**Product**
A wooden construction kit for children of six and up. One set of pieces builds either a wind-up buggy or a standing robot whose hands flick soft pellets.

**Why**
Parents want a toy that is built, played with, taken apart and built again, without batteries. Shops want a flat box at a gift price.

**Goals**
- Built by hand: no glue, screws, tools or batteries.
- One set, two forms. At most 6 pieces left over in either form, not counting small fasteners.
- Buggy: runs at least 2 m on a smooth floor from one winding.
- Robot: each hand takes a soft pellet of up to 1 g and flicks it at least 0.3 m. The arms stay where they are put over at least 100 degrees.

**Size and mass**
- Robot at least 200 mm tall, standing by itself.
- Buggy within 200 x 150 x 120 mm (length, width, height).
- Kit no more than 200 g without its box.
- Packs into our shelf carton, 330 x 250 x 50 mm inside.

**Loads and environment**
- The winder takes 0.32 N m from a child's hand.
- Dry indoor use; taken apart and rebuilt many times.

**Safety**
- ISO 8124-1. Whichever way it is turned, a flicked pellet must not enter the 31.7 mm small-parts cylinder.

**Volume and cost**
- 20,000 kits a year.
- Factory cost of 4 euros a kit or less, packed.
- No more than 6,000 euros of tooling in all.
- Processes and suppliers are open.

# The design

## What two toys from one set demand

The buggy's width and the robot's height pull on the same pieces. The buggy may be 150 mm wide, and the robot must be at least 200 mm tall. If the axles also serve as legs, they must be short enough for the first and long enough for the second.

At an estimated 150 g the buggy weighs 1.5 N. I allow 0.11 N of rolling drag, so 2 m takes 0.11 x 2 = 0.22 J at the wheels. A hand stands about 145 mm above the floor, and a pellet falls that far in 0.17 s. A throw of 0.3 m therefore needs about 1.8 m/s.

## One core, and loose pieces that change jobs

| Choice | Option | Outcome |
|---|---|---|
| Two forms | Separate body for each | Loses: one body is always left over |
| | Shared core, loose pieces change jobs | Chosen |
| Structure | Moulded plastic | Loses: about 30 shapes to tool for 6,000 euros |
| | Birch plywood | Loses on sheet price |
| | MDF, slotted and banded | Chosen: no tools, and no grain to follow |
| Drive | Wheels on the winder's own speed | Loses: 95 N mm / 37.5 mm = 2.5 N of thrust, more than the buggy weighs, so the wheels spin |
| | Geared up to one axle | Loses: 0.8 N of thrust on half the weight needs friction of 1.1 |
| | Geared up to both axles | Chosen: friction of 0.55 is enough |

Two side plates stand 54 mm apart on two walls. The winder runs through both plates, with an axle hole on either side of it. Laid on its side, this core is the buggy's cab. Upright, it is the robot's body, and the winder's top carries the head.

The axles become legs, the deck a rear prop, the seat cushion the face, the seat back the pin that holds it, and the nose grille two skirts. The feet reach only 37.5 mm behind the leg axes, so the prop goes down to the floor about 64 mm behind them and deepens the base.

## Storing a winding in rubber

Two bands pass from the front wall onto the winder. The key and its two cheeks make an eight-sided drum, 45 mm round, or about 48 mm a turn with the band on it. A full winding is 1.75 turns. I estimate 230 N mm at the key, a stretch of 3.5 times, and 0.34 J at the gear after friction.

The gear gets about 95 N mm at first: 95 / (3.08 x 37.5) = 0.8 N at the treads, before axle friction. Half way it gets about 25 N mm, or 0.2 N. Both exceed the drag.

The bands hook on a cheek, so the 14 x 5 mm key is uncut between its bearings. It takes about 73% of the torque and the cheeks the rest: 0.73 x 320 / (0.26 x 14 x 5²) = 2.6 MPa of shear.

## Gears, and a buggy that coasts

The large gear has 40 teeth of module 2 and each pinion 13, for a ratio of 3.08. One turn gives 3.08 x 75π = 725 mm, and 1.75 turns about 1.3 m. The last stretch has to come from coasting, so the gear must run free of the winder.

Two pawls on the gear engage an eight-tooth ratchet on the key. The key clicks round as it is wound, drives as it runs back, and then lets the wheels overrun. At 320 N mm each pawl carries 320 / (2 x 12.25) = 13 N.

Two acetal studs are the pawls' pivots. They snap gear and guard into a closed unit and leave 0.25 mm on each face of ratchet and pawls. The pinions sit nearly 5 mm further out on the robot, so a 5 mm washer changes ends on the key to shift the unit.

The pinions are 5 mm thick and the gear 3 mm, so small errors along the shaft don't take them out of mesh.

## Axles that are also legs

Each axle is two 3 mm strips, 14 mm wide and 127 mm long, halved into a cross. Cross holes carry torque without pins. A 19 mm disc on the cross runs in a 19.4 mm hole. Rubber bands close the stacks. Board thickness varies, so at one end the band sits in a long ramped notch that takes 1.6 mm either way.

As legs, the axles lift the core's underside to 116.6 mm, with two wheels lying flat as each foot.

## Shoulders that hold and flick

The arm swings about a vertical axis, so gravity doesn't turn it. One band pulls the arm's neck sideways in its bearing and gives about 35 N mm of friction. A second is pressed aside by the arm's heel when the arm is drawn back, and returns about 50 N mm. Its torque falls below the friction at 30 degrees. From there to 155 degrees the arm stays where it is put.

## How the pieces are made

| Pieces | Material | Process | What it asks of the shape |
|---|---|---|---|
| Side plates, walls, chest, deck, large gear, ratchet, pawls, guard, cheeks, cross key, strips, arms, thin discs, trim | MDF, 3 mm | Laser | Flat; slots 0.2 mm over the board |
| Key, mask, pinions, collar, spacer, thick discs | MDF, 5 mm | Laser | Long slots bear only on short end lands |
| Wheels, spacers | Foam, 10 mm | Steel-rule die | Holes under the axle's size, for grip |
| Pellets | Foam, 6 mm | Steel-rule die | Rounded outline |
| Studs | Acetal | Injection moulding | Parts through the axis, so no slides |
| Bands | Natural rubber | Bought, six sizes | Notches and hooks |

A kit has 53 board pieces. The laser needs no tool for any of them, so the tooling budget goes to simple foam dies and one small mould. There are no cables; the bands are all that is routed, clear of the teeth.

## Building and rebuilding

1. Band the walls to the gear side.
2. Load the winder with its collar, journal, key side and cheeks, lower it onto the walls and band them.
3. Snap the freewheel together, slide it on the key and close the stack with a band.
4. Hook on the motor bands, then fit the chest plate.
5. Add axles, deck, seat and grille, or arms, legs, prop and face.

Every joint that a rebuild needs opens by hand; the freewheel stays shut. To change a worn motor band, take off the chest plate and, on the buggy, the deck.

## Check against the brief

| Target | Verdict |
|---|---|
| No glue, screws, tools or batteries | Met: slots, bands, snaps and press fits; building by six-year-olds is to be tested |
| At most 6 pieces left over | Met: 4 in the buggy (two discs, two pellets), 2 in the robot |
| Robot 200 mm or taller, standing | Met: 243 mm, on two feet and a prop, with the core above that base |
| Buggy within 200 x 150 x 120 mm | Met: 174 x 129 x 108.5 mm |
| 200 g | Met on an estimate of 150 g; to be weighed |
| Run of 2 m | To be tested; estimate 2.3 m, of which 1 m is coasting |
| Pellet up to 1 g, flicked 0.3 m | To be tested; estimate 0.4 m with the 0.4 g pellet; 1 g is still to be worked out |
| Arms stay put over 100 degrees | To be tested; 125 degrees by estimate |
| 0.32 N m on the winder | To be tested at the key, with 2.6 MPa in it; missed at the robot's face |
| Pellet and small-parts cylinder | Met: about 34 mm at its narrowest, over 31.7 mm |
| Rest of ISO 8124-1 | To be tested; if the open gears nip a finger they need a cover, which isn't in the model yet |
| Dry indoor use, rebuilt many times | Not shown; wear of slots, foam holes and prongs is to be tested |
| Carton | To be tested once the sheets are nested; no piece is longer than 140 mm |
| 4 euros, 6,000 euros of tooling | Not costed; served by MDF, laser cutting, shared pieces and a single mould. Laser time for 20,000 kits a year, materials, tooling and packing must be quoted |

I accept these trade-offs, except the two marked open:

- Nothing stops the winding but the feel of the rubber. At three turns or a little more a band breaks. That takes about five times the torque of a full winding, 5 x 0.23 = 1.15 N m, against 0.32 N m from a child's hand.
- There is no latch, so the child holds the wheels until release.
- Open: the flick starts with only about 15 N mm over the shoulder's friction. Both torques must be worked out over the bands' tolerances; if they meet, the flick band must be thicker and its 1.6 mm slits in the arm wider.
- Open: turned hard by its face rather than by the key, the robot's head loses its mask, at about 15 N x 15.5 mm = 0.23 N m. For 0.32 N m the seat back's barbs must hold 21 N, which takes backs steeper than their present 45 degrees.
- The robot stands on the faces of its wheels, so the motor can't turn its legs on the floor.

design.py (build123d, millimetres) builds the pieces and their assembly, and ends with product, the parts list, where each made piece names the folder of its shop programs. Its other words: bodies: what moves as one, the first standing still; joins: how the copies of a body hold; joints: a tree, each at 0 in the pose drawn; loose: taken away before the rest moves; stops: copies that meet at the end of a range; couples: gears, screws, belts and cables; followers: pushed along until they touch; order: each copy with the way it comes from, and how far; show: about six seconds of the product at work; beside: lies by the product; bends: pressed aside as the other moves; yearly: how many are made in a year; spec: the ratings, loads, sizes and flows of such a product; tools: tool points with their payload. Part 1 of 2:

FILE: design.py
"""A laser-cut, band-powered kit that builds a robot or a buggy. One kit stands in each form.

Both forms share one core. In the core's frame x points to the buggy's nose, y to the robot's back (the buggy's
roof) and z along the winder to the robot's head; the origin lies midway between the axles and the side plates.
"""

from math import acos, atan2, cos, degrees, hypot, radians, sin, tan

from build123d import *


# Sheets and fits
THIN = 3
THICK = 5
FOAM = 10
FIT = 0.2  # a slot over each sheet in it, and what a sheet may be over or under its thickness
PLAY = 0.3  # end float of what turns
SQUEEZE = 0.6  # a hole in foam under its axle
SLOT = THIN + FIT
CORNER = 1
SLIT = 1.5
RELIEF, LAND = 3.6, 3.5  # a slot in thick board is this wide between its two end lands
PUNCH_D = 5.2  # the least that a rule die takes out of the foam
HOLE_D = 19.4  # every bearing hole
JOURNAL_D = 19

# Rubber bands as stretched, and the notches that keep them
BAND_W = 1.5
BAND_H = 2
TIP_BAND = 1.2
ARM_BAND = 1.5
MOTOR_BAND = 1.4
NOTCH = 1.5
BAND_BITE = 0.2  # how far a shoulder band is flattened on the neck that it grips
STACK_SPREAD = 8 * FIT  # the stacks on a leg and on the winder have eight sheets each, and may be this much longer or shorter
RAMP_DEEP, RAMP_SHALLOW = 2.2, 1  # the long notch in which a band is rolled up to such a stack
HOOK_H = 5.5  # a hooked tab above the plate that it holds
LOW_HOOK_H = 3.5  # on the gear side, clear of the pawls' studs

# Core
INNER = 27  # side plates, from the middle
OUTER = INNER + THIN
AXLE_X = 49.5
RING_D = 29
KEY_Y = 19
WALL_X = 24
FLOOR_Y = -1
DECK_Y = 39.5
BONNET_Y = DECK_Y + THIN
ROOF_Y = 62.5
NOSE_X = 52.5
TAIL_X = -39.5
WALL_Y = (FLOOR_Y + DECK_Y) / 2
WALL_HALF = (DECK_Y - FLOOR_Y) / 2
SIDE_HOOK = (8.5, 16)  # a wall's tabs, from and to, measured from its middle
SIDE_TAB = 5.5
EDGE_HOOK = (14, 21.5)
EDGE_TAB = 9.5
TAB_GAP = 4
ANCHOR_W, ANCHOR_L, ANCHOR_DEPTH = 2.5, 3.5, 5.5  # the wall's finger for the fixed end of a motor band
MOTOR_Z = EDGE_HOOK[0] - SLIT - ANCHOR_W / 2
MOTOR_NOTCH = 2.5
LOUVRES, LOUVRE_W, LOUVRE_PITCH, LOUVRE_STEP = 4, 2.2, 4.8, 3.2
LOUVRE_END = (-37, 39.5)
LUG_W, LUG_H, LUG_ANGLE = 5, 2.5, 22
CHEST_TAB = 20
PROP_X = -8
PROP_TAB_W, PROP_TAB_PITCH = 8.5, 25
CAB_OUTLINE = [(NOSE_X, 26, 2), (NOSE_X, BONNET_Y, CORNER), (26.5, BONNET_Y, 3), (10, ROOF_Y, 4), (-28, ROOF_Y, 5),
               (-34, 55, 3), (TAIL_X, 40), (TAIL_X, 14, 4), (-AXLE_X, 10), (-AXLE_X, FLOOR_Y), (AXLE_X, FLOOR_Y),
               (AXLE_X + 3, 12), (47, 17, 2), (47, 22, 2)]
BONNET_WINDOW = [(30, 37.5, 0.5), (34.5, 30, 2), (47.5, 28, CORNER), (47.5, 37.5, CORNER)]
CAB_WINDOW = [(-3.3, 43.5), (-1, 55.5, CORNER), (-17, 55.5, 5), (-22.5, 46, 2), (-18, 43.5, 3)]
QUARTER_WINDOW = [(2.3, 43.5, 0.5), (13.5, 43.5, 0.5), (5.3, 55.5, 0.5)]
ARROW_R, ARROW_W, ARROW_HEAD_W = 17.5, 4, 9  # tells which way to wind
ARROW_TAIL, ARROW_NECK, ARROW_TIP = 120, 71, 50  # degrees round the key
ENGRAVED_W, ENGRAVED_DEPTH = 0.2, 0.3

# Chest plate: right halves, x and z
CHEST_OUTLINE = [(9.5, 28, 2), (19.5, 34.5, CORNER), (22, 31, CORNER), (29, 30, CORNER), (30.5, 27), (37, 22.5, 2),
                 (37, 16, 2), (29, 8.5, 3), (29, -24.5, 4), (22.5, -25, CORNER), (19, -33.5, 7)]
CHEST_BADGE = [(0, 15.5, 0.5), (7.5, 23.5, 0.5)]
CHEST_WINDOW = [(0, -21, 2), (8.5, -19, 2), (9.5, -14, CORNER), (4, -13.5, CORNER), (4, -8, CORNER), (13, -4.5, 2),
                (15, 1.3, CORNER), (0, -1, 2)]

# Deck: x as in the core, and the distance from its middle line
DECK_HALF = INNER - PLAY
TAIL_HALF, TAIL_FLARE = 30.5, (-47, -44)
TAIL_BAY = [(4, 6.5, 3), (13, 0, 2)]  # half width, depth
TEE_X, TEE_NECK, TEE_HEAD, TEE_REACH = -53, 5, 9.5, 7
STOW_X, STOW_Z, STOW_ANGLE = -45, 14.5, 25
DECK_WINDOW_X, DECK_WINDOW_L, DECK_WINDOW_W = -6, 20.5, 30
SEAT_X = 10.5
PROP_SLOT_X = 49.5
VENT = [(12, 35, 0.5), (21.5, 30, 0.5), (21.5, 35.5, 0.5), (12, 39.5, 0.5)]
APEX_X, SWEEP = 60.5, 15
NOSE_TAB_U, NOSE_TAB_L = 13.2, 10

# Grille half, from its cross hole
GRILLE_OUTLINE = [(-13, -20.5, 1.5), (-1, -21, 2), (8, -13, 3), (15, -11.5, 5), (15, 4, 2), (-1.5, 10.5, 4),
                  (-6, 5.3, CORNER), (-13, 5.3, 0.5)]
BARS, BAR_PITCH, BAR_TOP, BAR_L = 4, 3.1, -7.5, 6

# Gears: 40 to 13, so the axles turn 3.1 times for a turn of the key
MODULE = 2
GEAR_TEETH = 40
PINION_TEETH = 13
PRESSURE_ANGLE = 20
SHIFT = 0.25  # out on the pinion, in on the gear
ADDENDUM, DEDENDUM = 1, 1.25
BACKLASH = 0.4
RATIO = GEAR_TEETH / PINION_TEETH

# Axles, from the tip of the long end
CROSS = 14
SHOULDER_W, SHOULDER_L = 18.5, 10
LONG_END = 4 * FOAM
SHOULDER = LONG_END + 2 * (INNER + PLAY)
AXLE_L = SHOULDER + 32.5
DIAMOND_W, DIAMOND_L, DIAMOND_OUT, DIAMOND_AT = 3.2, 5, 5.4, LONG_END + 6
DISC_D = 22.5
HUB_AF, HUB_CORNER = 22, 3
WHEEL_D = 75
SPACER_D, SPACER_BORE = 31, CROSS - FIT  # its round bore grips the axle's four edges
SPOKES = 6
WHEEL_EYE = [(2.2, 16.3, 1.2), (3, 21.5, 1.2)]
WHEEL_WINDOW = [(0, 19, 2), (6.8, 25.3, 0.8), (0, 26.8, 10)]
TREAD_D, TREAD_DEPTH = 7, 0.7

# Winder, z as in the core
KEY_TIP = -61
KEY_NECK = 24
COLLAR_L, COLLAR_W, COLLAR_R = 31, 20, 6
COLLAR_Z = OUTER + THIN
CROSS_KEY_Z = COLLAR_Z + THICK
CROSS_KEY_W, CROSS_KEY_HEAD, CROSS_KEY_L = 16, 18.5, 23
KEY_WAIST = 27  # passes between the buggy's wheels
KEY_STEP, KEY_TOP = 55, 61.5
KEY_SLIT_W, KEY_SLIT_L = 2.3, 12
CHEEK_W, CHEEK_BELLY = 9, 11  # with the key, the bellies make an eight-sided drum for the motor bands
CHEEK_TIP, CHEEK_TOP = -58, 45
FINGER_W, FINGER_L, FINGER_GAP, FINGER_ROOT = 3, 6, 2, 4.5  # the motor bands' hooks stand out from a cheek, so the key is uncut
FINGER_X = CROSS / 2 + FINGER_GAP + FINGER_W / 2
FINGER_Z = 7  # above a band's own level, so that its turns fall beside the hook
WASHER_D = 23
GEAR_SPACER_D = 33
# Washers, journals, bellies and ratchet make one solid column, which the key band closes. The bellies are longer than the
# walls, so the winder keeps its end float in any board
STACK_TOP = -OUTER - PLAY
STACK_END = STACK_TOP - 4 * THICK - THIN
SPACER_Z = (STACK_TOP - 2 * THICK, STACK_TOP - THICK)  # robot, buggy: the thick washer changes ends to bring the gear to the pinions
RATCHET_Z = [z - THICK - THIN for z in SPACER_Z]

# Freewheel: the key clicks round as it is wound, drives the gear as it runs back, and lets the buggy coast. Two studs snap gear
# and guard into one unit, with ratchet, pawls and band shut in; it goes on the key with the studs' heads to the core
RATCHET_TEETH, RATCHET_ROOT, RATCHET_TIP = 8, 10.5, 14
CLICK = 360 / RATCHET_TEETH
SIDE_PLAY = 0.25  # on each face of ratchet and pawls, kept open by the studs' shoulders
GEAR_Z = [z + THIN + SIDE_PLAY for z in RATCHET_Z]
PAWL_AT, PAWL_BOSS = 22, 4.2
PAWL_BACK = [(15, -14.5, 10), (2.5, -19.5, 1.2), (2.5, -16, 1.2), (7.5, -13.5, 3)]  # its horn carries the band
PAWL_BAND = 1  # barely stretched, so that the clicking takes little from the coast
GUARD_HALF = [(5.5, -25.5, 3), (20.5, -15, 14), (28, 1, 5), (22, 9, 20)]  # covers the band, also when the pawls are lifted
STUD_HEAD_D, STUD_HEAD_H = 10, 1.4  # two pawls share the load, so a second head stands beside the spacer
STUD_D, STUD_L = 4.8, 2 * (THIN + SIDE_PLAY)
STUD_STEM_D, STUD_BARB, STUD_BARB_L, STUD_SLIT = 3.6, 0.45, 1.8, 1.1
STUD_SOLID = 1.2  # the slit ends this far under the head, so the legs that take the pawl's thrust have a solid root
DRAFT = 0.1  # on each face of its head

# Mask, from its mouth
CHIN = 14.5
MOUTH_Z = CROSS_KEY_Z + THIN + FIT + CHIN
MASK_OUTLINE = [(8, -CHIN, 11), (14.3, -7, 8), (14.3, -0.7), (20.2, -0.7, 1.5), (20.2, 14, 10), (21, 22, 10), (19.5, 29.5, 1.5),
                (16.5, 29.5, 0.5), (16.3, 26.3, 0.8), (12.5, 27.5, 2), (11.5, 35.6, CORNER), (9, 36), (5.5, 41, 7)]
VISOR = [(3.5, 10.5, 2), (7.5, 6.5, CORNER), (15.2, 11.8, CORNER), (15.2, 16.5, CORNER), (11.5, 19, 2), (0, 16, 8)]
CREST = [(4.8, 28.6, 0.8), (0, 37.5, 0.6)]

# Seat back, from its shoulders
SEAT_OUTLINE = [(17, 0, 0.5), (16, 3.5, 2), (11.3, 4.8, 1.5), (10, 15, 3), (0, 17, 20)]
TONGUE = 19
MOUTH_W = TONGUE + FIT
GRIP = 2 * THICK + FIT  # key and mask, or mask, band and deck
TONGUE_L = GRIP + 3
BARB, BARB_CREST = 0.5, 0.3  # its back slopes at 45 degrees, so the tongue pulls out with about 15 N
PRONG_SLIT_X, PRONG_SLIT_W, PRONG_SLIT_TOP = 4.9, 1.8, 11
PRONG_W, PRONG_RELIEF = 2.2, 1  # slim inside the slots and round at the root, a prong bends with 13 MPa, of the board's 23
PRONG_STOP, PRONG_STOP_L = 0.7, 2  # the slit is this narrow at its mouth, so that a pinch cannot break a prong

# Arm, from the middle of its shoulder
ARM_NECK = 2 * THIN + PLAY
ARM_TOP = 14.5
JAW, JAW_GAP, THROAT = -23, 10, 32
HEEL = -18  # the arm's stop; drawn back, it presses the flick band aside, and from 65 degrees on it has left it
THRUST = 13.5  # on both sides the arm's top edge bears this far out under the ring
FLICK_X, FLICK_SLIT = 9.1, 1.6  # two slits beside the neck hold the flick band on the shoulder's axis
FLICK_DEPTHS = (3.6, 2)  # toward the heel, toward the hand
ARM_OUTLINE = [(-THRUST, 0), (-THRUST - 1, -CORNER), (HEEL, -CORNER, 0.5), (HEEL, -18.7, 1.5), (4, -20.5, 25), (16, -29, 8),
               (19.5, -35.5, 4), (31.5, -40, 10), (39, -38.5, 2), (40, -35.5, 1.5), (39, JAW - JAW_GAP, 1.5), (THROAT, JAW - JAW_GAP, 0.3),
               (THROAT, JAW, 0.3), (45, JAW, 2), (45, -19, 2), (38, -12.3, 2), (30, -11.3, 12), (22, -13.5, 12), (16, -11.8, 8),
               (9.8, -5.3, 3), (THRUST, -1.5, CORNER), (THRUST, 0)]
# The slit of the upper arm is 2.2 wide
ARM_SLIT = [(0.7, -10.6, 0.5), (1.6, -13.9, CORNER), (12.6, -19.7, 0.8), (13.6, -17.7, 0.8), (3.6, -12.4, CORNER), (2.8, -10, 0.5)]
HAND_SLIT = [(17, -21.7, 0.7), (21.7, -24, 2), (23.8, -29.5, 0.5), (26.5, -20.4, 3), (38, -20, 0.7), (38, -18.3, 0.7),
             (26.5, -18, 6), (22.5, -22, 2), (17.7, -20, 0.7)]

# Pellet: it stands on edge on the lower jaw, which pushes on its head, and its loose stem balances the head. Whichever way it
# is turned it is too wide for the 31.7 mm small-parts cylinder of ISO 8124-1
PELLET_T = 6
PELLET_STEM_W, PELLET_STEM_L = JAW_GAP - 1, 26
PELLET_HEAD_W, PELLET_HEAD_L = 38, 12

CORE_Z = SHOULDER + 4 * THIN + 2 * THICK + OUTER  # the robot's core above the floor
DECK_TAIL = PROP_SLOT_X - (CORE_Z - OUTER + THIN / 2)  # so that the prop reaches the floor
ARM_SWING = (2.5, 155)  # forward from straight out: heel, then forearm meet the chest
ARM_POSES = (31, 57)  # right, left
ARM_REST = 50  # where a flick ends
ARM_ANGLES = (180 + ARM_POSES[0], -ARM_POSES[1])
GEAR_ANGLES = (4 * CLICK, -CLICK)  # robot, buggy
LEG_ANGLES = (0, -51)
AXLE_ANGLES = (24, 12)  # rear, front
BUGGY_AT = (-228, -108)
PELLETS_AT = [(-90, 44, 0), (10, 42, 120)]  # x, y and angle, on the floor behind the feet


# Sketch helpers

def outline(corners):
    """A flat shape through corners (x, y), or (x, y, radius) where they are rounded."""
    with BuildSketch() as shape:
        Polygon([corner[:2] for corner in corners], align=None)
        for x, y, radius in (corner for corner in corners if len(corner) == 3):
            fillet(shape.vertices().sort_by_distance((x, y))[0], radius)
    return shape.sketch


def mirrored(half):
    """The outline whose right half is given."""
    return outline(half + [(-x, *rest) for x, *rest in reversed(half) if x])


def polar(radius, angle):
    return radius * cos(radians(angle)), radius * sin(radians(angle))


def hull(points):
    """The corners that a taut band round these points touches."""
    corners = []
    for run in (sorted(points), sorted(points, reverse=True)):
        side = []
        for point in run:
            while len(side) > 1 and (Vector(side[-1]) - side[-2]).cross(Vector(point) - side[-2]).Z < 1e-6:
                side.pop()
            side.append(point)
        corners += side[:-1]
    return corners


def box_corners(width, height, x=0, y=0, angle=0):
    turned = [Vector(i * width / 2, j * height / 2).rotate(Axis.Z, angle) for i in (-1, 1) for j in (-1, 1)]
    return [(x + corner.X, y + corner.Y) for corner in turned]


def loop(points, width):
    """A band stretched round the points."""
    with BuildSketch() as band:
        inside = Polygon(hull(points), align=None)
        offset(amount=width)
        add(inside, mode=Mode.SUBTRACT)
    return band.sketch


def axle_hole(fit=FIT):
    with BuildSketch() as hole:
        Rectangle(CROSS + fit, THIN + fit)
        Rectangle(THIN + fit, CROSS + fit)
    return hole.sketch


def foam_hole():
    """Grips the axle."""
    with BuildSketch() as hole:
        add(axle_hole(-SQUEEZE))
        Circle(PUNCH_D / 2)  # a round middle for the rule die
    return hole.sketch


def thick_slot(length):
    """Takes a thin plate in a thick one."""
    with BuildSketch() as slot:
        Rectangle(length, SLOT)
        Rectangle(length - 2 * LAND, RELIEF)
    return slot.sketch


def key_hole(width=CROSS):
    """Takes the winder key with a cheek on each face."""
    with BuildSketch() as hole:
        Rectangle(width + FIT, THICK + FIT)
        Rectangle(CHEEK_W + FIT, THICK + FIT + 2 * SLOT)
    return hole.sketch


def band_ramps(seat, way):
    """Long notches in both edges of a shaft whose stack ends at y = seat. Their floors rise toward the tip, which lies that way."""
    edge, near, far = CROSS / 2, seat - way * STACK_SPREAD, seat + way * (STACK_SPREAD + TIP_BAND)
    with BuildSketch() as ramps:
        add(outline([(edge, near), (edge - RAMP_DEEP, near), (edge - RAMP_SHALLOW, far), (edge, far)][::-way]))
        mirror(about=Plane.YZ)
    return ramps.sketch


def hook(span, foot, height=HOOK_H):
    """A tab that passes a thin plate lying on y = foot, with a band's notch in its outer edge."""
    (inner, outer), seat = span, foot + THIN
    return [(outer, foot), (outer, seat), (outer - NOTCH, seat), (outer - NOTCH, seat + BAND_H), (outer, seat + BAND_H),
            (outer, seat + height, (height - BAND_H) / 2), (inner, seat + height, CORNER), (inner, foot)]


def hook_slots(span):
    """Slots along y for a pair of hooked tabs."""
    with BuildSketch() as slots:
        with GridLocations(0, sum(span), 1, 2):
            Rectangle(SLOT, span[1] - span[0] + FIT)
    return slots.sketch


def gear_outline(teeth, shift):
    """A spur gear with a tooth on +x; each flank is an arc through three points of the involute."""
    pressure, pitch = radians(PRESSURE_ANGLE), MODULE * teeth / 2
    base, tip, root = pitch * cos(pressure), pitch + MODULE * (shift + ADDENDUM), pitch + MODULE * (shift - DEDENDUM)
    half = 90 / teeth + degrees((2 * shift * MODULE * tan(pressure) - BACKLASH / 2) / (2 * pitch) + tan(pressure) - pressure)
    start = max(base, root + MODULE / 4)
    flank = [(r, half - degrees(tan(acos(base / r)) - acos(base / r))) for r in (start, (2 * start + tip) / 3, tip)]
    foot, gap = (root, flank[0][1]), (root, 180 / teeth)
    with BuildSketch() as gear:
        with BuildLine():
            for k in range(teeth):
                def at(point, side, tooth=k):
                    return Vector(point[0], 0).rotate(Axis.Z, tooth * 360 / teeth + side * point[1])
                for side in (-1, 1):
                    Line(at(foot, side), at(flank[0], side))
                    ThreePointArc([at(point, side) for point in flank])
                Line(at(flank[2], -1), at(flank[2], 1))
                ThreePointArc(at(foot, 1), at(gap, 1), at(foot, -1, k + 1))
        make_face()
    return gear.sketch


# The core

def side_outline():
    """What both side plates share: cab, bonnet, louvres, three bearing holes and the walls' slots."""
    with BuildSketch() as side:
        add(outline(CAB_OUTLINE))
        with GridLocations(2 * AXLE_X, 0, 2, 1):
            Circle(RING_D / 2)
        with Locations((-AXLE_X, 0), (AXLE_X, 0), (0, KEY_Y)):
            Circle(HOLE_D / 2, mode=Mode.SUBTRACT)
        with Locations((-WALL_X, WALL_Y), (WALL_X, WALL_Y)):
            add(hook_slots(SIDE_HOOK), mode=Mode.SUBTRACT)
            Rectangle(SLOT, 2 * SIDE_TAB + FIT, mode=Mode.SUBTRACT)
        with Locations([Vector(LOUVRE_END) + Vector(LOUVRE_STEP, LOUVRE_PITCH) * k for k in range(LOUVRES)]):
            SlotOverall(15, LOUVRE_W, align=(Align.MAX, Align.CENTER), mode=Mode.SUBTRACT)
        add(outline(BONNET_WINDOW), mode=Mode.SUBTRACT)
    return side.sketch


def winding_arrow():
    """The line round a curved arrow above the key."""
    with BuildLine() as arrow:
        for side in (-1, 1):
            shaft = CenterArc((0, 0), ARROW_R + side * ARROW_W / 2, ARROW_NECK, ARROW_TAIL - ARROW_NECK)
            Polyline(shaft @ 0, polar(ARROW_R + side * ARROW_HEAD_W / 2, ARROW_NECK), polar(ARROW_R + CORNER, ARROW_TIP))
        Line(polar(ARROW_R - ARROW_W / 2, ARROW_TAIL), polar(ARROW_R + ARROW_W / 2, ARROW_TAIL))
    return Pos(Y=KEY_Y) * arrow.wire()


def make_key_side():
    with BuildPart() as plate:
        with BuildSketch():
            add(side_outline())
            add(outline(CAB_WINDOW), mode=Mode.SUBTRACT)
            add(outline(QUARTER_WINDOW), mode=Mode.SUBTRACT)
        extrude(amount=THIN)
        with BuildSketch(Plane.XY.offset(THIN)):
            add(Face(winding_arrow().offset_2d(ENGRAVED_W / 2)))
            add(Face(winding_arrow().offset_2d(-ENGRAVED_W / 2)), mode=Mode.SUBTRACT)
        extrude(amount=-ENGRAVED_DEPTH, mode=Mode.SUBTRACT)
    return plate.part


PROP_HOOK = ((PROP_TAB_PITCH - PROP_TAB_W) / 2, (PROP_TAB_PITCH + PROP_TAB_W) / 2)


def make_gear_side():
    with BuildPart() as plate:
        with BuildSketch():
            add(side_outline())
            with Locations((PROP_X, 0)):
                add(mirrored([(PROP_HOOK[1], ROOF_Y - THIN)] + hook(PROP_HOOK, ROOF_Y)[1:]))
            with Locations((0, FLOOR_Y)):
                Rectangle(CHEST_TAB, THIN, align=(Align.CENTER, Align.MAX))
            for side in (-1, 1):
                with Locations(Location((side * AXLE_X, 0), -side * LUG_ANGLE)), Locations((0, -RING_D / 2)):
                    RectangleRounded(LUG_W, 2 * LUG_H, CORNER)
        extrude(amount=THIN)
    return plate.part


def make_wall():
    """x runs from the chest to the deck, y toward the key side."""
    with BuildPart() as wall:
        with BuildSketch():
            Rectangle(2 * WALL_HALF, 2 * INNER)
            for turn, height in ((0, HOOK_H), (180, LOW_HOOK_H)):
                add(mirrored([(SIDE_HOOK[1], 0)] + hook(SIDE_HOOK, INNER, height)[1:]), rotation=turn)
                add(mirrored([(SIDE_TAB, 0), (SIDE_TAB, OUTER + height, CORNER)]), rotation=turn)
            with PolarLocations(0, 2, 90):
                add(mirrored([(EDGE_HOOK[1], 0)] + hook(EDGE_HOOK, WALL_HALF)[1:]))
            Rectangle(2 * (WALL_HALF + THIN), 2 * EDGE_TAB)
            with Locations((WALL_HALF, 0)):
                Rectangle(THIN, TAB_GAP, align=(Align.MIN, Align.CENTER), mode=Mode.SUBTRACT)
            with Locations((-WALL_HALF, 0)), GridLocations(0, EDGE_TAB + EDGE_HOOK[0], 1, 2):  # the motor bands pass in here
                Rectangle(2 * MOTOR_NOTCH, EDGE_HOOK[0] - EDGE_TAB, mode=Mode.SUBTRACT)
            with Locations((WALL_HALF - ANCHOR_DEPTH, 0)), GridLocations(0, 2 * MOTOR_Z, 1, 2):
                Rectangle(ANCHOR_DEPTH, ANCHOR_W + 2 * SLIT, align=(Align.MIN, Align.CENTER), mode=Mode.SUBTRACT)
                RectangleRounded(2 * ANCHOR_L, ANCHOR_W, CORNER)
            with Locations((0, OUTER + BAND_H + ARM_BAND / 2)), GridLocations(2 * SIDE_HOOK[0], 0, 2, 1):  # for the arm's band
                Rectangle(2 * CORNER, ARM_BAND, mode=Mode.SUBTRACT)
        extrude(amount=THIN)
    return wall.part


def make_chest_plate():
    with BuildPart() as chest:
        with BuildSketch():
            add(mirrored(CHEST_OUTLINE))
            add(mirrored(CHEST_BADGE), mode=Mode.SUBTRACT)
            add(mirrored(CHEST_WINDOW), mode=Mode.SUBTRACT)
            with GridLocations(2 * WALL_X, 0, 2, 1):
                add(hook_slots(EDGE_HOOK), mode=Mode.SUBTRACT)
                Rectangle(SLOT, 2 * EDGE_TAB + FIT, mode=Mode.SUBTRACT)
            with Locations((0, -INNER - THIN / 2)):
                Rectangle(CHEST_TAB + FIT, SLOT, mode=Mode.SUBTRACT)
        extrude(amount=THIN)
    return chest.part


def make_deck():
    """Also the robot's prop. x runs across it, y toward the nose."""
    with BuildPart() as deck:
        with BuildSketch():
            add(mirrored([(x, DECK_TAIL + y, r) for x, y, r in TAIL_BAY]
                         + [(TAIL_HALF, DECK_TAIL, CORNER), (TAIL_HALF, TAIL_FLARE[0], CORNER), (DECK_HALF, TAIL_FLARE[1], 2),
                            (DECK_HALF, APEX_X - DECK_HALF * tan(radians(SWEEP))), (0, APEX_X)]))
            with Locations((TAIL_HALF, TEE_X)):
                Rectangle(2 * TEE_REACH - THIN, TEE_NECK)
            with Locations((TAIL_HALF + TEE_REACH, TEE_X)):
                RectangleRounded(TEE_REACH - BAND_H, TEE_HEAD, 2, align=(Align.MAX, Align.CENTER))
            with Locations(Location((0, APEX_X), -SWEEP)):
                nose_tab = hook((NOSE_TAB_U - CROSS / 2, NOSE_TAB_U + CROSS / 2), 0)
                add(outline(nose_tab[:5] + [(NOSE_TAB_U + CROSS / 2, NOSE_TAB_L - THIN, CORNER), (NOSE_TAB_U + 2, NOSE_TAB_L, 2),
                                            (NOSE_TAB_U - CROSS / 2, NOSE_TAB_L - 1, CORNER), (NOSE_TAB_U - CROSS / 2, -1), (NOSE_TAB_U + CROSS / 2, -1)]))
            with Locations((STOW_Z, STOW_X)):
                Rectangle(SLOT, CROSS + FIT, rotation=STOW_ANGLE, mode=Mode.SUBTRACT)
            with Locations((PROP_TAB_PITCH / 2, PROP_SLOT_X)):
                Rectangle(PROP_TAB_W + FIT, SLOT, mode=Mode.SUBTRACT)
            add(outline(VENT), mode=Mode.SUBTRACT)
            split(bisect_by=Plane.YZ)
            mirror(about=Plane.YZ)
            with GridLocations(0, 2 * WALL_X, 1, 2):
                add(hook_slots(EDGE_HOOK), rotation=90, mode=Mode.SUBTRACT)
                Rectangle(2 * EDGE_TAB + FIT, SLOT, mode=Mode.SUBTRACT)
            with Locations((0, DECK_WINDOW_X)):
                RectangleRounded(DECK_WINDOW_W, DECK_WINDOW_L, 3, mode=Mode.SUBTRACT)
            with Locations((0, SEAT_X)):
                Rectangle(MOUTH_W, SLOT, mode=Mode.SUBTRACT)
        extrude(amount=THIN)
    return deck.part


# The winder: a thick key between a cheek and a short cheek, which lock the cross key and space the journals

def make_winder_key():
    edge, head = CROSS / 2, COLLAR_L / 2
    with BuildPart() as key:
        with BuildSketch():
            add(mirrored([(2, KEY_TIP, CORNER), (edge, STACK_END - 4, CORNER), (edge, COLLAR_Z), (KEY_NECK / 2, COLLAR_Z, 0.5),
                          (KEY_NECK / 2, CROSS_KEY_Z), (head, CROSS_KEY_Z, 0.5), (head, CROSS_KEY_Z + 1.5, CORNER),
                          (KEY_WAIST / 2, CROSS_KEY_Z + 5, 6), (KEY_WAIST / 2, KEY_STEP - 1, CORNER), (head, KEY_STEP, CORNER), (head, KEY_TOP, 2)]))
            with Locations((0, CROSS_KEY_Z + THIN / 2)):
                add(thick_slot(CROSS_KEY_W + FIT), mode=Mode.SUBTRACT)
            with Locations((0, CROSS_KEY_Z)):
                RectangleRounded(KEY_SLIT_W, KEY_SLIT_L, CORNER, align=(Align.CENTER, Align.MIN), mode=Mode.SUBTRACT)
            with Locations((0, MOUTH_Z)):
                add(thick_slot(MOUTH_W), mode=Mode.SUBTRACT)
            add(band_ramps(STACK_END, -1), mode=Mode.SUBTRACT)
        extrude(amount=THICK)
    return key.part


def cheek_outline(top, corner):
    with BuildSketch() as cheek:
        add(mirrored([(CHEEK_W / 2, CHEEK_TIP, 2.5), (CHEEK_W / 2, top, corner)]))
        with Locations((0, INNER)):
            Rectangle(CHEEK_BELLY, 2 * INNER + PLAY, align=(Align.CENTER, Align.MAX))
    return cheek.sketch


def make_cheek():
    with BuildPart() as cheek:
        extrude(cheek_outline(CHEEK_TOP, 2.5), amount=THIN)
    return cheek.part


def make_short_cheek():
    # Ends under the chin, so that the mask lies flat on the key, and carries the hooks of the motor bands
    inner, outer, belly = FINGER_X - FINGER_W / 2, FINGER_X + FINGER_W / 2, CHEEK_BELLY / 2
    with BuildPart() as cheek:
        with BuildSketch():
            add(cheek_outline(CROSS_KEY_Z + THIN, CORNER))
            with Locations((0, FINGER_Z)), GridLocations(0, 2 * MOTOR_Z, 1, 2):
                add(outline([(belly, -FINGER_ROOT - CORNER), (outer, CORNER - FINGER_ROOT, 2), (outer, FINGER_L, 1.2), (inner, FINGER_L, 1.2),
                             (inner, 0, 0.5), (belly, 0)]))
        extrude(amount=THIN)
    return cheek.part


def make_cross_key():
    with BuildPart() as key:
        with BuildSketch():
            add(mirrored([(CROSS_KEY_W / 2, -CROSS_KEY_L / 2, 5), (CROSS_KEY_W / 2, THICK / 2), (CROSS_KEY_HEAD / 2, THICK / 2),
                          (CROSS_KEY_HEAD / 2, CROSS_KEY_L / 2 - 2, 3), (0, CROSS_KEY_L / 2 + 0.5, 15)]))
            with GridLocations(0, THICK + THIN, 1, 2):
                Rectangle(CHEEK_W + FIT, SLOT + 2 * FIT, mode=Mode.SUBTRACT)
        extrude(amount=THIN)
    return key.part


def make_collar():
    with BuildPart() as collar:
        with BuildSketch():
            RectangleRounded(COLLAR_L, COLLAR_W, COLLAR_R)
            add(key_hole(KEY_NECK), mode=Mode.SUBTRACT)
        extrude(amount=THICK)
    return collar.part


def disc(diameter, thickness, hole):
    with BuildPart() as piece:
        with BuildSketch():
            Circle(diameter / 2)
            add(hole, mode=Mode.SUBTRACT)
        extrude(amount=thickness)
    return piece.part


def make_key_journal():
    return disc(JOURNAL_D, THIN, key_hole())


def make_gear_journal():
    # One on each side of the ratchet. It is thicker than gear and guard, so the column cannot pinch them
    return disc(JOURNAL_D, THICK, key_hole())


def make_washer():
    return disc(WASHER_D, THIN, key_hole())


def make_thick_washer():
    return disc(WASHER_D, THICK, key_hole())


def make_gear_spacer():
    return disc(GEAR_SPACER_D, THICK, key_hole())


def make_guard():
    # The freewheel's cover; its edge peeps out under the robot's gear
    with BuildPart() as guard:
        with BuildSketch():
            add(outline(GUARD_HALF + [(-x, -y, radius) for x, y, radius in GUARD_HALF]))
            Circle(HOLE_D / 2, mode=Mode.SUBTRACT)
            with PolarLocations(PAWL_AT, 2):
                Circle((STUD_STEM_D + FIT) / 2, mode=Mode.SUBTRACT)
        extrude(amount=THIN)
    return guard.part


def make_large_gear():
    with BuildPart() as gear:
        with BuildSketch():
            add(gear_outline(GEAR_TEETH, -SHIFT))
            Circle(HOLE_D / 2, mode=Mode.SUBTRACT)
            with PolarLocations(PAWL_AT, 2):
                Circle((STUD_D + FIT) / 2, mode=Mode.SUBTRACT)
        extrude(amount=THIN)
    return gear.part


def make_ratchet():
    with BuildPart() as ratchet:
        with BuildSketch():
            add(outline([corner for k in range(RATCHET_TEETH) for corner in ((*polar(RATCHET_TIP, k * CLICK), 0.4), polar(RATCHET_ROOT, k * CLICK))]))
            add(key_hole(), mode=Mode.SUBTRACT)
        extrude(amount=THIN)
    return ratchet.part


def make_pawl():
    """Drawn round the winder's axis, with its nose in a tooth. Its pivot lies outside the line of thrust, so the load draws it in."""
    with BuildPart() as pawl:
        with BuildSketch():
            nose = [polar(RATCHET_TIP + 1, -CLICK), polar(RATCHET_ROOT + 0.05, -CLICK)]
            add(outline([(PAWL_AT + 3.3, -2.3), *PAWL_BACK, *nose, (PAWL_AT - 3, -1)]))
            with Locations((PAWL_AT, 0)):
                Circle(PAWL_BOSS)
                Circle((STUD_D + PLAY) / 2, mode=Mode.SUBTRACT)
        extrude(amount=THIN)
    return pawl.part


def make_stud():
    """A pawl's pivot: it passes gear and pawl, and snaps into the guard. z = 0 is the underside of its head."""
    head, shoulder, catch = STUD_HEAD_D / 2, -STUD_L, -STUD_L - SLOT
    with BuildPart() as stud:
        with BuildSketch(Plane.XZ):
            add(outline([(0, STUD_HEAD_H), (head, STUD_HEAD_H - DRAFT, 0.9), (head, DRAFT, 0.3), (STUD_D / 2, 0), (STUD_D / 2, shoulder),
                         (STUD_STEM_D / 2, shoulder), (STUD_STEM_D / 2, catch), (0, catch)]))
        revolve()
        with BuildSketch(Plane.XY.offset(catch)):  # oval, so that it passes the guard's hole when the legs close
            SlotOverall(STUD_STEM_D + 2 * STUD_BARB, STUD_STEM_D)
        extrude(amount=-STUD_BARB_L, taper=20)
        with BuildSketch(Plane.XZ), Locations((0, -STUD_SOLID)):
            SlotOverall(2 * STUD_L + THIN, STUD_SLIT, rotation=90, align=(Align.MAX, Align.CENTER))
        extrude(amount=head, both=True, mode=Mode.SUBTRACT)
    return stud.part


# The axles, which are the robot's legs. Stations run from the tip of the long end.

LEG = dict(grille=SHOULDER, pinion=SHOULDER + 2 * THIN, disc=SHOULDER + 2 * THIN + THICK, journal=CORE_Z - OUTER)
# The third packing plate lies under the pinion, where it keeps the grille half below the pawls and their band
LEG["packing"] = [LEG["pinion"] - THIN, LEG["journal"] - 2 * THIN, LEG["journal"] - THIN]
LEG["hub"] = LEG["journal"] + THIN + PLAY
LEG["band"] = LEG["hub"] + THIN
AXLE = dict(journals=[LONG_END - THIN, SHOULDER], pinion=LONG_END - 3 * THIN - THICK)
AXLE["spacers"] = [AXLE["pinion"] - FOAM, SHOULDER + 2 * THIN]
AXLE["wheels"] = [AXLE["spacers"][0] - FOAM, AXLE["spacers"][1] + FOAM]
AXLE["packing"] = [LONG_END - 2 * THIN, LONG_END - 3 * THIN, SHOULDER + THIN]
AXLE["hubs"] = [AXLE["wheels"][0] - THIN, AXLE["wheels"][1] + FOAM]
AXLE["bands"] = [AXLE["hubs"][0] - TIP_BAND, AXLE["hubs"][1] + THIN]


def axle_strip(upper_shoulder, open_end):
    """One of the two strips that halve together; its slot runs from the middle to the open end."""
    edge, wide = CROSS / 2, SHOULDER_W / 2
    with BuildPart() as strip:
        with BuildSketch():
            add(mirrored([(edge, 0, 1.5), (edge, LONG_END), (wide, LONG_END), (wide, LONG_END + SHOULDER_L, 3),
                          (edge, LONG_END + SHOULDER_L + 3, 3), *upper_shoulder, (wide, SHOULDER), (edge, SHOULDER), (edge, AXLE_L, CORNER)]))
            with Locations((0, AXLE["bands"][0] + TIP_BAND / 2)), GridLocations(CROSS, 0, 2, 1):
                Rectangle(2 * NOTCH, TIP_BAND, mode=Mode.SUBTRACT)
            add(band_ramps(LEG["band"], 1), mode=Mode.SUBTRACT)
            with Locations((0, DIAMOND_AT)), GridLocations(2 * DIAMOND_OUT, 0, 2, 1):
                add(mirrored([(0, -DIAMOND_L / 2), (DIAMOND_W / 2, 0), (0, DIAMOND_L / 2)]), mode=Mode.SUBTRACT)
            with Locations((0, open_end)):
                Rectangle(SLOT, AXLE_L, mode=Mode.SUBTRACT)
        extrude(amount=THIN)
    return strip.part


def make_hooked_strip():
    edge, wide, end = CROSS / 2, SHOULDER_W / 2, SHOULDER - SHOULDER_L
    return axle_strip([(edge, end - 5, 4), (edge - 2, end + 3, 0.8), (wide, end - 1.5, 0.6)], AXLE_L)


def make_plain_strip():
    edge, wide, end = CROSS / 2, SHOULDER_W / 2, SHOULDER - SHOULDER_L
    return axle_strip([(edge, end - 3, 3), (wide, end, 3)], 0)


def make_journal():
    return disc(JOURNAL_D, THIN, axle_hole())


def make_thick_disc():
    return disc(DISC_D, THICK, axle_hole())


def make_packing_plate():
    return disc(DISC_D, THIN, axle_hole())


def make_foam_spacer():
    with BuildPart() as spacer:
        with BuildSketch():
            Circle(SPACER_D / 2)
            Circle(SPACER_BORE / 2, mode=Mode.SUBTRACT)
        extrude(amount=FOAM)
    return spacer.part


def make_hub_plate():
    with BuildPart() as hub:
        with BuildSketch() as face:
            RegularPolygon(HUB_AF / 2, 8, major_radius=False)
            fillet(face.vertices(), HUB_CORNER)
            add(axle_hole(), mode=Mode.SUBTRACT)
        extrude(amount=THIN)
    return hub.part


def make_pinion():
    with BuildPart() as pinion:
        with BuildSketch():
            add(gear_outline(PINION_TEETH, SHIFT))
            add(axle_hole(), mode=Mode.SUBTRACT)
        extrude(amount=THICK)
    return pinion.part


def make_wheel():
    with BuildPart() as wheel:
        with BuildSketch():
            Circle(WHEEL_D / 2)
            add(foam_hole(), mode=Mode.SUBTRACT)
            with PolarLocations(0, SPOKES):
                add(mirrored(WHEEL_EYE), mode=Mode.SUBTRACT)
            with PolarLocations(0, SPOKES, 180 / SPOKES):
                add(mirrored(WHEEL_WINDOW), mode=Mode.SUBTRACT)
            with PolarLocations((WHEEL_D + TREAD_D) / 2 - TREAD_DEPTH, SPOKES, 90):
                Circle(TREAD_D / 2, mode=Mode.SUBTRACT)
        extrude(amount=FOAM)
    return wheel.part


# Trim

def make_grille_half():
    with BuildPart() as grille:
        with BuildSketch():
            add(outline(GRILLE_OUTLINE))
            add(axle_hole(), mode=Mode.SUBTRACT)
            with Locations([(GRILLE_OUTLINE[0][0], BAR_TOP - k * BAR_PITCH) for k in range(BARS)]):
                SlotOverall(2 * BAR_L, SLIT, mode=Mode.SUBTRACT)
        extrude(amount=THIN)
    return grille.part


def make_mask():
    with BuildPart() as mask:
        with BuildSketch():
            add(mirrored(MASK_OUTLINE))
            add(mirrored(VISOR), mode=Mode.SUBTRACT)
            add(mirrored(CREST), mode=Mode.SUBTRACT)
            add(thick_slot(MOUTH_W), mode=Mode.SUBTRACT)
        extrude(amount=THICK)
    return mask.part


def make_seat_back():
    """Its sprung tongue pins the mask to the winder key, or to the deck."""
    edge, near, far = TONGUE / 2, PRONG_SLIT_X - PRONG_SLIT_W / 2, PRONG_SLIT_X + PRONG_SLIT_W / 2
    tongue = [(edge - BARB, -TONGUE_L), (edge + BARB, -GRIP - BARB - BARB_CREST), (edge + BARB, -GRIP - BARB), (edge, -GRIP), (edge, 0)]
    slit = [(far, -TONGUE_L), (far, -GRIP - 1), (edge - PRONG_W, 1 - GRIP, CORNER), (edge - PRONG_W, -1, 5), (far, 2.5, 5),
            (far, PRONG_SLIT_TOP, 0.85), (near, PRONG_SLIT_TOP, 0.85), (near, -GRIP), (far - PRONG_STOP, PRONG_STOP_L - TONGUE_L),
            (far - PRONG_STOP, -TONGUE_L)]
    with BuildPart() as seat:
        with BuildSketch():
            add(mirrored(tongue + SEAT_OUTLINE))
            add(outline(slit), mode=Mode.SUBTRACT)
            with Locations((edge + PRONG_RELIEF, 0)):
                Circle(PRONG_RELIEF, mode=Mode.SUBTRACT)
            split(bisect_by=Plane.YZ)
            mirror(about=Plane.YZ)
        extrude(amount=THIN)
    return seat.part


def make_arm():
    edge = CROSS / 2
    with BuildPart() as arm:
        with BuildSketch():
            add(outline(ARM_OUTLINE))
            Rectangle(CROSS, ARM_TOP - edge, align=(Align.CENTER, Align.MIN))
            with Locations((0, ARM_TOP - edge)):
                Circle(edge)
            with Locations((0, ARM_NECK + ARM_BAND / 2)), GridLocations(CROSS, 0, 2, 1):
                Rectangle(2 * NOTCH, ARM_BAND, mode=Mode.SUBTRACT)
            for x, depth in zip((-FLICK_X, FLICK_X), FLICK_DEPTHS):
                with Locations((x, 0)):
                    RectangleRounded(FLICK_SLIT, 2 * depth, 0.5, mode=Mode.SUBTRACT)
            add(outline(ARM_SLIT), mode=Mode.SUBTRACT)
            add(outline(HAND_SLIT), mode=Mode.SUBTRACT)
        extrude(amount=THIN)
    return arm.part


def make_pellet():
    with BuildPart() as pellet:
        with BuildSketch():
            add(mirrored([(PELLET_STEM_W / 2, -PELLET_STEM_L, 2), (PELLET_STEM_W / 2, 0, 0.5), (PELLET_HEAD_W / 2, 0, 1.5),
                          (PELLET_HEAD_W / 2, 5, 6), (10, PELLET_HEAD_L, 14)]))
        extrude(amount=PELLET_T)
    return pellet.part


# Bought rubber bands, each drawn as it is stretched

def band(points, width=BAND_W, height=BAND_H):
    with BuildPart() as rubber:
        extrude(loop(points, width), amount=height)
    return rubber.part


def tab_band(span):
    return band(box_corners(THIN, 2 * (span[1] - NOTCH)))


def make_deck_band():
    return band(box_corners(2 * WALL_X + THIN, EDGE_HOOK[1] - NOTCH - EDGE_HOOK[0]))


def make_axle_band():
    return band(box_corners(CROSS - 2 * NOTCH, THIN) + box_corners(THIN, CROSS - 2 * NOTCH), TIP_BAND, TIP_BAND)


def make_key_band():
    return band(box_corners(CROSS - 2 * NOTCH, THICK) + box_corners(CHEEK_W, THICK + 2 * THIN), TIP_BAND, TIP_BAND)


def cord(way, thickness=ARM_BAND):
    """A band that twists along a closed way, drawn round in section."""
    with BuildPart() as rubber:
        with BuildLine() as path:
            FilletPolyline(way, radius=thickness / 2 + 0.2, close=True)
        for stretch in path.edges():
            with BuildSketch(Plane(stretch @ 0, z_dir=stretch % 0)):
                Circle(thickness / 2)
            sweep(path=stretch)
    return rubber.part


def make_motor_band():
    """From a hook of the short cheek, round the front wall's edge and across its outside to the anchor."""
    r = MOTOR_BAND / 2
    inner, outer, edge, anchor = WALL_X - THIN / 2 - r, WALL_X + THIN / 2 + r, FLOOR_Y + MOTOR_NOTCH - r, DECK_Y - ANCHOR_DEPTH + r
    finger = box_corners(FINGER_W + 2 * r, THIN + 2 * r, FINGER_X, KEY_Y - (THICK + THIN) / 2)
    strand = [(inner, edge, r + FIT), (outer, edge, r + FIT), (outer, anchor, ANCHOR_W / 2 + r), (inner, anchor, ANCHOR_W / 2 + r)]
    return cord([(*finger[k], FINGER_Z + r) for k in (0, 1, 3)] + strand + [(x, y, -z) for x, y, z in reversed(strand)], MOTOR_BAND)


def make_pawl_band():
    """Round both pawls: it draws their noses into the ratchet."""
    with BuildPart() as rubber:
        with BuildSketch():
            with PolarLocations(0, 2):
                add(make_pawl().faces().sort_by(Axis.Z)[-1].moved(Pos(Z=-THIN)))
            inside = make_hull()
            offset(amount=PAWL_BAND)
            add(inside, mode=Mode.SUBTRACT)
        extrude(amount=BAND_H)
    return rubber.part


HOOK_Y = (WALL_Y - SIDE_HOOK[1], WALL_Y - SIDE_HOOK[0] - CORNER)  # the tab that anchors an arm's band


def shoulder_band(side, angle):
    """From a wall's tab, up over the hub plate and round the arm's neck: it keeps the hub plate on, and its pull gives the friction."""
    tab = box_corners(THIN, HOOK_Y[1] - HOOK_Y[0], side * WALL_X, sum(HOOK_Y) / 2)
    neck = box_corners(CROSS - 2 * (NOTCH + BAND_BITE), THIN, side * AXLE_X, 0, angle)
    low, high = OUTER + BAND_H, INNER + ARM_NECK
    run = [(WALL_X - THICK, low), (WALL_X + THIN, low), (AXLE_X - HUB_AF / 2 - 1, high), (AXLE_X + CROSS, high)]
    with BuildPart() as rubber:
        extrude(loop(tab + neck, BAND_W), amount=2 * OUTER)
        with BuildSketch(Plane.XZ):
            add(outline([(side * x, z) for x, z in run] + [(side * x, z + ARM_BAND) for x, z in reversed(run)]))
        extrude(amount=CROSS, both=True, mode=Mode.INTERSECT)
    return rubber.part


def make_nose_band():
    """Round both nose tabs, over the vee of the grille."""
    front = APEX_X + THIN / cos(radians(SWEEP))
    reach = (NOSE_TAB_U + CROSS / 2 - NOTCH) * cos(radians(SWEEP)) + (THIN + BAND_H) * sin(radians(SWEEP))
    vee = [(front - abs(z) * tan(radians(SWEEP)), z) for z in (-INNER, 0, INNER)]
    with BuildPart() as rubber:
        with BuildSketch(Plane.YZ):
            add(loop(box_corners(THIN, 2 * reach, DECK_Y + THIN / 2), BAND_W))
        extrude(amount=2 * APEX_X)
        with BuildSketch(Plane.XZ):
            add(outline(vee + [(x + BAND_H, z) for x, z in reversed(vee)]))
        extrude(amount=2 * ROOF_Y, both=True, mode=Mode.INTERSECT)
    return rubber.part


FLICK_Y = BONNET_Y + BAND_H / 2  # in the notch of the wall's upper rear hook


def flick_band(side, swing):
    """From the wall's hook, round the heel's end and along its front to the neck: it throws the arm until the heel points at the hook."""
    r = ARM_BAND / 2
    inner, outer, low, high = WALL_X - THIN / 2 - r, WALL_X + THIN / 2 + r, EDGE_HOOK[0] - r, EDGE_HOOK[1] - NOTCH + r
    back, front, (lower, upper) = THIN / 2 + r, -THIN / 2 - r, [r - depth for depth in FLICK_DEPTHS]
    on_arm = [(HEEL - r, front, lower - r), (-FLICK_X, front, lower), (-FLICK_X, back, lower),
              (FLICK_X, back, upper), (FLICK_X, front, upper), (HEEL - r, front, upper)]
    way = [(outer + r, FLICK_Y, high), (inner, FLICK_Y, high), (inner, FLICK_Y, low), (outer + r, FLICK_Y, low)]
    way += [Vector(point).rotate(Axis.Z, -swing) + (AXLE_X, 0, INNER) for point in on_arm]
    return cord([(side * x, y, z) for x, y, z in way])


def tail_band(side):
    """Round a stowed arm's neck, over its hub plate and under the deck's tee."""
    r = ARM_BAND / 2
    high, low, out = DECK_Y + ARM_NECK + r, DECK_Y - r, TAIL_HALF + BAND_H / 2
    neck = box_corners(CROSS - 2 * NOTCH + 2 * r, THIN + 2 * r, STOW_X, STOW_Z, -STOW_ANGLE)
    rear, front = TEE_X - TEE_NECK / 2 - r, TEE_X + TEE_NECK / 2 + r
    way = [(x, high, z) for x, z in (neck[0], neck[2], neck[3])]
    way += [(front + 2, high, out - 4), (front, BONNET_Y, out), (front, low, out), (rear, low, out), (rear, BONNET_Y, out), (rear + 1, high, out - 5)]
    return cord([(x, y, side * z) for x, y, z in way])


# Places

def flat(origin, x_dir, z_dir):
    """Lays a piece with its underside's origin, its x and its thickness along the given ways."""
    return Plane(origin, x_dir, z_dir).location


def meshed(side, about):
    """The angles of an axle and of its pinion, as near as the large gear's teeth allow."""
    way = degrees(atan2(-KEY_Y, side * AXLE_X))
    teeth = [way + 180 + (way * GEAR_TEETH + 180 + 360 * k) / PINION_TEETH for k in range(PINION_TEETH)]
    off, pinion = min((((angle - about + 45) % 90 - 45, angle) for angle in teeth), key=lambda pair: abs(pair[0]))
    return Rot(Z=about + off), Rot(Z=pinion)


SIDES = (-1, 1)
ROBOT = Pos(Z=CORE_Z)
BUGGY = Pos(*BUGGY_AT, WHEEL_D / 2) * Rot(X=90)
FORMS = (ROBOT, BUGGY)
WINDERS = [form * Pos(Y=KEY_Y) for form in FORMS]
GEARS = [winder * Pos(Z=z) * Rot(Z=angle) for winder, z, angle in zip(WINDERS, GEAR_Z, GEAR_ANGLES)]
PAWLS = [gear * Rot(Z=turn) * Pos(Z=-THIN - SIDE_PLAY) for gear in GEARS for turn in (0, 180)]
TIPS = [Pos(side * AXLE_X) for side in SIDES] + [BUGGY * Pos(side * AXLE_X, 0, -(LONG_END + SHOULDER) / 2) for side in SIDES]
TURNS = [meshed(side, angle) for side, angle in zip(2 * SIDES, LEG_ANGLES + AXLE_ANGLES)]
SHAFTS = [tip * turn for tip, (turn, _) in zip(TIPS, TURNS)]
LEGS, AXLES = SHAFTS[:2], SHAFTS[2:]
SHOULDERS = [ROBOT * Pos(side * AXLE_X, 0, INNER) * Rot(Z=angle) for side, angle in zip(SIDES, ARM_ANGLES)]
STOWED = [BUGGY * flat((STOW_X, DECK_Y, side * STOW_Z), Vector(-1, 0, 0).rotate(Axis.Y, side * STOW_ANGLE), (0, 1, 0)) for side in SIDES]

NOSE = [BUGGY * Pos(APEX_X, DECK_Y + THIN / 2) * Rot(Y=-side * SWEEP) * Pos(Z=side * NOSE_TAB_U) for side in SIDES]
MASK_Y = BONNET_Y + BAND_H  # in the buggy the mask lies on the deck's bands


def upright(thickness, y=0):
    """Stands a piece on its x axis, centred on y."""
    return Pos(Y=y + thickness / 2) * Rot(X=90)


if __name__ == "__main__":
    key_side, gear_side, wall, chest, deck = make_key_side(), make_gear_side(), make_wall(), make_chest_plate(), make_deck()
    key, cheek, short_cheek, cross_key, collar = make_winder_key(), make_cheek(), make_short_cheek(), make_cross_key(), make_collar()
    key_journal, washer, gear_spacer, gear = make_key_journal(), make_washer(), make_gear_spacer(), make_large_gear()
    gear_journal, thick_washer, packing = make_gear_journal(), make_thick_washer(), make_packing_plate()
    hooked, plain, journal, thick_disc = make_hooked_strip(), make_plain_strip(), make_journal(), make_thick_disc()
    pinion, hub, wheel, spacer = make_pinion(), make_hub_plate(), make_wheel(), make_foam_spacer()
    grille, mask, seat, arm, pellet = make_grille_half(), make_mask(), make_seat_back(), make_arm(), make_pellet()
    side_band, chest_band, deck_band = tab_band(SIDE_HOOK), tab_band(EDGE_HOOK), make_deck_band()
    ratchet, pawl, stud, guard, pawl_band = make_ratchet(), make_pawl(), make_stud(), make_guard(), make_pawl_band()
    motor_band, key_band, axle_band = make_motor_band(), make_key_band(), make_axle_band()
    assembly = Compound(children=[
        *[form * Pos(Z=-OUTER) * gear_side for form in FORMS],  # Gear side
        *[form * Pos(Z=INNER) * key_side for form in FORMS],  # Key side
        *[form * flat((side * WALL_X - THIN / 2, WALL_Y, 0), (0, 1, 0), (1, 0, 0)) * wall for form in FORMS for side in SIDES],  # Wall
        *[form * upright(THIN, FLOOR_Y - THIN / 2) * chest for form in FORMS],  # Chest plate
        *[form * Pos(side * WALL_X, WALL_Y, OUTER) * side_band for form in FORMS for side in SIDES],  # Key side band
        *[form * Pos(side * WALL_X, WALL_Y, -OUTER - BAND_H) * side_band for form in FORMS for side in SIDES],  # Gear side band
        *[form * Pos(side * WALL_X, FLOOR_Y - THIN) * Rot(X=90) * chest_band for form in FORMS for side in SIDES],  # Chest band
        *[form * Pos(Z=side * MOTOR_Z) * motor_band for form in FORMS for side in SIDES],  # Motor band

        *[winder * upright(THICK) * key for winder in WINDERS],  # Winder key
        *[winder * upright(THIN, (THICK + THIN) / 2) * cheek for winder in WINDERS],  # Cheek
        *[winder * upright(THIN, -(THICK + THIN) / 2) * short_cheek for winder in WINDERS],  # Short cheek
        *[winder * Pos(Z=CROSS_KEY_Z) * Rot(Z=turn) * cross_key for winder, turn in zip(WINDERS, (180, 0))],  # Cross key
        *[winder * Pos(Z=COLLAR_Z) * collar for winder in WINDERS],  # Collar
        *[winder * Pos(Z=OUTER) * washer for winder in WINDERS],  # Washer
        *[winder * Pos(Z=z) * key_journal for winder in WINDERS for z in (INNER, STACK_TOP)],  # Key journal
        *[winder * Pos(Z=z) * thick_washer for winder, z in zip(WINDERS, (STACK_TOP - THICK, STACK_END))],  # Thick washer
        *[winder * Pos(Z=z) * gear_spacer for winder, z in zip(WINDERS, SPACER_Z)],  # Gear spacer
        *[winder * Pos(Z=z + step) * gear_journal for winder, z in zip(WINDERS, RATCHET_Z) for step in (THIN, -THICK)],  # Gear journal
        *[winder * Pos(Z=z) * ratchet for winder, z in zip(WINDERS, RATCHET_Z)],  # Ratchet
        *[place * Pos(Z=-STUD_L) * guard for place in GEARS],  # Guard
        *[place * gear for place in GEARS],  # Large gear
        *[place * pawl for place in PAWLS],  # Pawl
        *[place * Pos(PAWL_AT, 0, STUD_L - SIDE_PLAY) * stud for place in PAWLS],  # Stud
        *[place * Pos(Z=(THIN - BAND_H) / 2) * pawl_band for place in PAWLS[::2]],  # Pawl band
        *[winder * Pos(Z=STACK_END - TIP_BAND) * key_band for winder in WINDERS],  # Key band

        *[shaft * upright(THIN) * hooked for shaft in SHAFTS],  # Hooked strip
        *[shaft * Rot(Z=90) * upright(THIN) * plain for shaft in SHAFTS],  # Plain strip
        *[tip * turn * Pos(Z=at["pinion"]) * pinion for tip, (_, turn), at in zip(TIPS, TURNS, (LEG, LEG, AXLE, AXLE))],  # Pinion
        *[leg * Pos(Z=LEG["disc"]) * thick_disc for leg in LEGS],  # Thick disc
        *[leg * Rot(Z=90) * Pos(Z=k * FOAM) * wheel for leg in LEGS for k in (0, 1)],  # Wheel
        *[axle * Pos(Z=z) * wheel for axle in AXLES for z in AXLE["wheels"]],  # Wheel
        *[leg * Pos(Z=k * FOAM) * spacer for leg in LEGS for k in (2, 3)],  # Foam spacer
        *[axle * Pos(Z=z) * spacer for axle in AXLES for z in AXLE["spacers"]],  # Foam spacer
        *[leg * Pos(Z=LEG["journal"]) * journal for leg in LEGS],  # Journal
        *[shoulder * journal for shoulder in SHOULDERS],  # Journal
        *[axle * Pos(Z=z) * journal for axle in AXLES for z in AXLE["journals"]],  # Journal
        *[shaft * Pos(Z=z) * packing for shaft, at in zip(SHAFTS, (LEG, LEG, AXLE, AXLE)) for z in at["packing"]],  # Packing plate
        *[leg * Pos(Z=LEG["hub"]) * hub for leg in LEGS],  # Hub plate
        *[place * Pos(Z=ARM_NECK - THIN) * hub for place in SHOULDERS],  # Hub plate
        *[axle * Pos(Z=z) * hub for axle in AXLES for z in AXLE["hubs"]],  # Hub plate
        *[place * Pos(Z=ARM_NECK - THIN) * hub for place in STOWED],  # Hub plate
        *[leg * Pos(Z=LEG["band"]) * axle_band for leg in LEGS],  # Axle band
        *[axle * Pos(Z=z) * axle_band for axle in AXLES for z in AXLE["bands"]],  # Axle band

        *[place * upright(THIN) * arm for place in SHOULDERS + STOWED],  # Arm
        ROBOT * shoulder_band(-1, ARM_ANGLES[0]),  # Right shoulder band-1
        ROBOT * shoulder_band(1, ARM_ANGLES[1]),  # Left shoulder band-1
        ROBOT * flick_band(-1, ARM_POSES[0]),  # Right flick band-1
        ROBOT * flick_band(1, ARM_POSES[1]),  # Left flick band-1
        BUGGY * tail_band(-1),  # Left tail band-1
        BUGGY * tail_band(1),  # Right tail band-1
        LEGS[0] * flat((0, 0, LEG["grille"] + THIN), (0, 1, 0), (0, 0, -1)) * grille,  # Grille half-1
        LEGS[1] * Pos(Z=LEG["grille"]) * Rot(Z=180) * grille,  # Grille half-2
        NOSE[0] * flat((0, 0, 0), (0, 0, -1), (1, 0, 0)) * grille,  # Grille half-3
        NOSE[1] * flat((THIN, 0, 0), (0, 0, 1), (-1, 0, 0)) * grille,  # Grille half-4
        BUGGY * make_nose_band(),  # Nose band-1
        Pos(PROP_X, 0, -DECK_TAIL) * upright(THIN, ROOF_Y + THIN / 2) * deck,  # Deck-1
        BUGGY * flat((0, DECK_Y, 0), (0, 0, 1), (0, 1, 0)) * deck,  # Deck-2
        ROBOT * flat((PROP_X, ROOF_Y + THIN, -INNER - THIN / 2), (0, 0, 1), (0, 1, 0)) * tab_band(PROP_HOOK),  # Prop band-1
        *[BUGGY * flat((0, BONNET_Y, side * (sum(EDGE_HOOK) - NOTCH) / 2), (1, 0, 0), (0, 1, 0)) * deck_band for side in SIDES],  # Deck band
        WINDERS[0] * Pos(Z=MOUTH_Z) * upright(THICK, -THICK) * mask,  # Mask-1
        BUGGY * flat((SEAT_X, MASK_Y, 0), (0, 0, -1), (0, 1, 0)) * mask,  # Mask-2
        WINDERS[0] * Pos(0, THICK / 2, MOUTH_Z - THIN / 2) * seat,  # Seat back-1
        BUGGY * flat((SEAT_X - THIN / 2, MASK_Y + THICK, 0), (0, 0, -1), (1, 0, 0)) * seat,  # Seat back-2
        *[Pos(x, y) * Rot(Z=angle) * pellet for x, y, angle in PELLETS_AT],  # Pellet
    ])


# The product. Copy 1 of a core piece is the robot's and copy 2 the buggy's; shafts 1 and 2 are legs, 3 and 4 axles.

def copies(name, k, count):
    """The k-th run of so many copies of a piece."""
    return [f"{name}-{n + 1}" for n in range(count * (k - 1), count * k)]


def pair(name, k):
    return copies(name, k, 2)


def each(k, *names):
    return [f"{name}-{k}" for name in names]


def way_of(location, way=(0, 0, 1)):
    return list((location * Pos(way)).position - location.position)


def core_copies(k):
    return each(k, "Gear side", "Key side", "Chest plate", "Deck") + [
        copy for name in ("Wall", "Key side band", "Gear side band", "Chest band", "Motor band") for copy in pair(name, k)]


def winder_copies(k):
    return (each(k, "Winder key", "Cheek", "Short cheek", "Cross key", "Collar", "Washer", "Thick washer", "Gear spacer", "Ratchet", "Key band")
            + pair("Key journal", k) + pair("Gear journal", k))


def shaft_copies(k):
    return each(k, "Hooked strip", "Plain strip", "Pinion") + copies("Packing plate", k, 3) + pair("Wheel", k) + pair("Foam spacer", k)


def hinge(name, on, location, **more):
    return {"name": name, "type": "hinge", "on": on, "moves": name, "at": list(location.position), "axis": way_of(location), **more}


UP, DOWN, FRONT, BACK = (0, 0, 1), (0, 0, -1), (0, -1, 0), (0, 1, 0)


def put(names, frame, way, travel):
    """Steps that bring the copies on one after another, from a way in the given frame."""
    return [{"put": [name], "from": way_of(frame, way), "travel": travel} for name in names]


def wind(names):
    return [{"put": [name], "in_place": "wound"} for name in names]


def group(name, first, steps):
    return [{"group": name, "steps": [{"put": [first]}] + steps}]
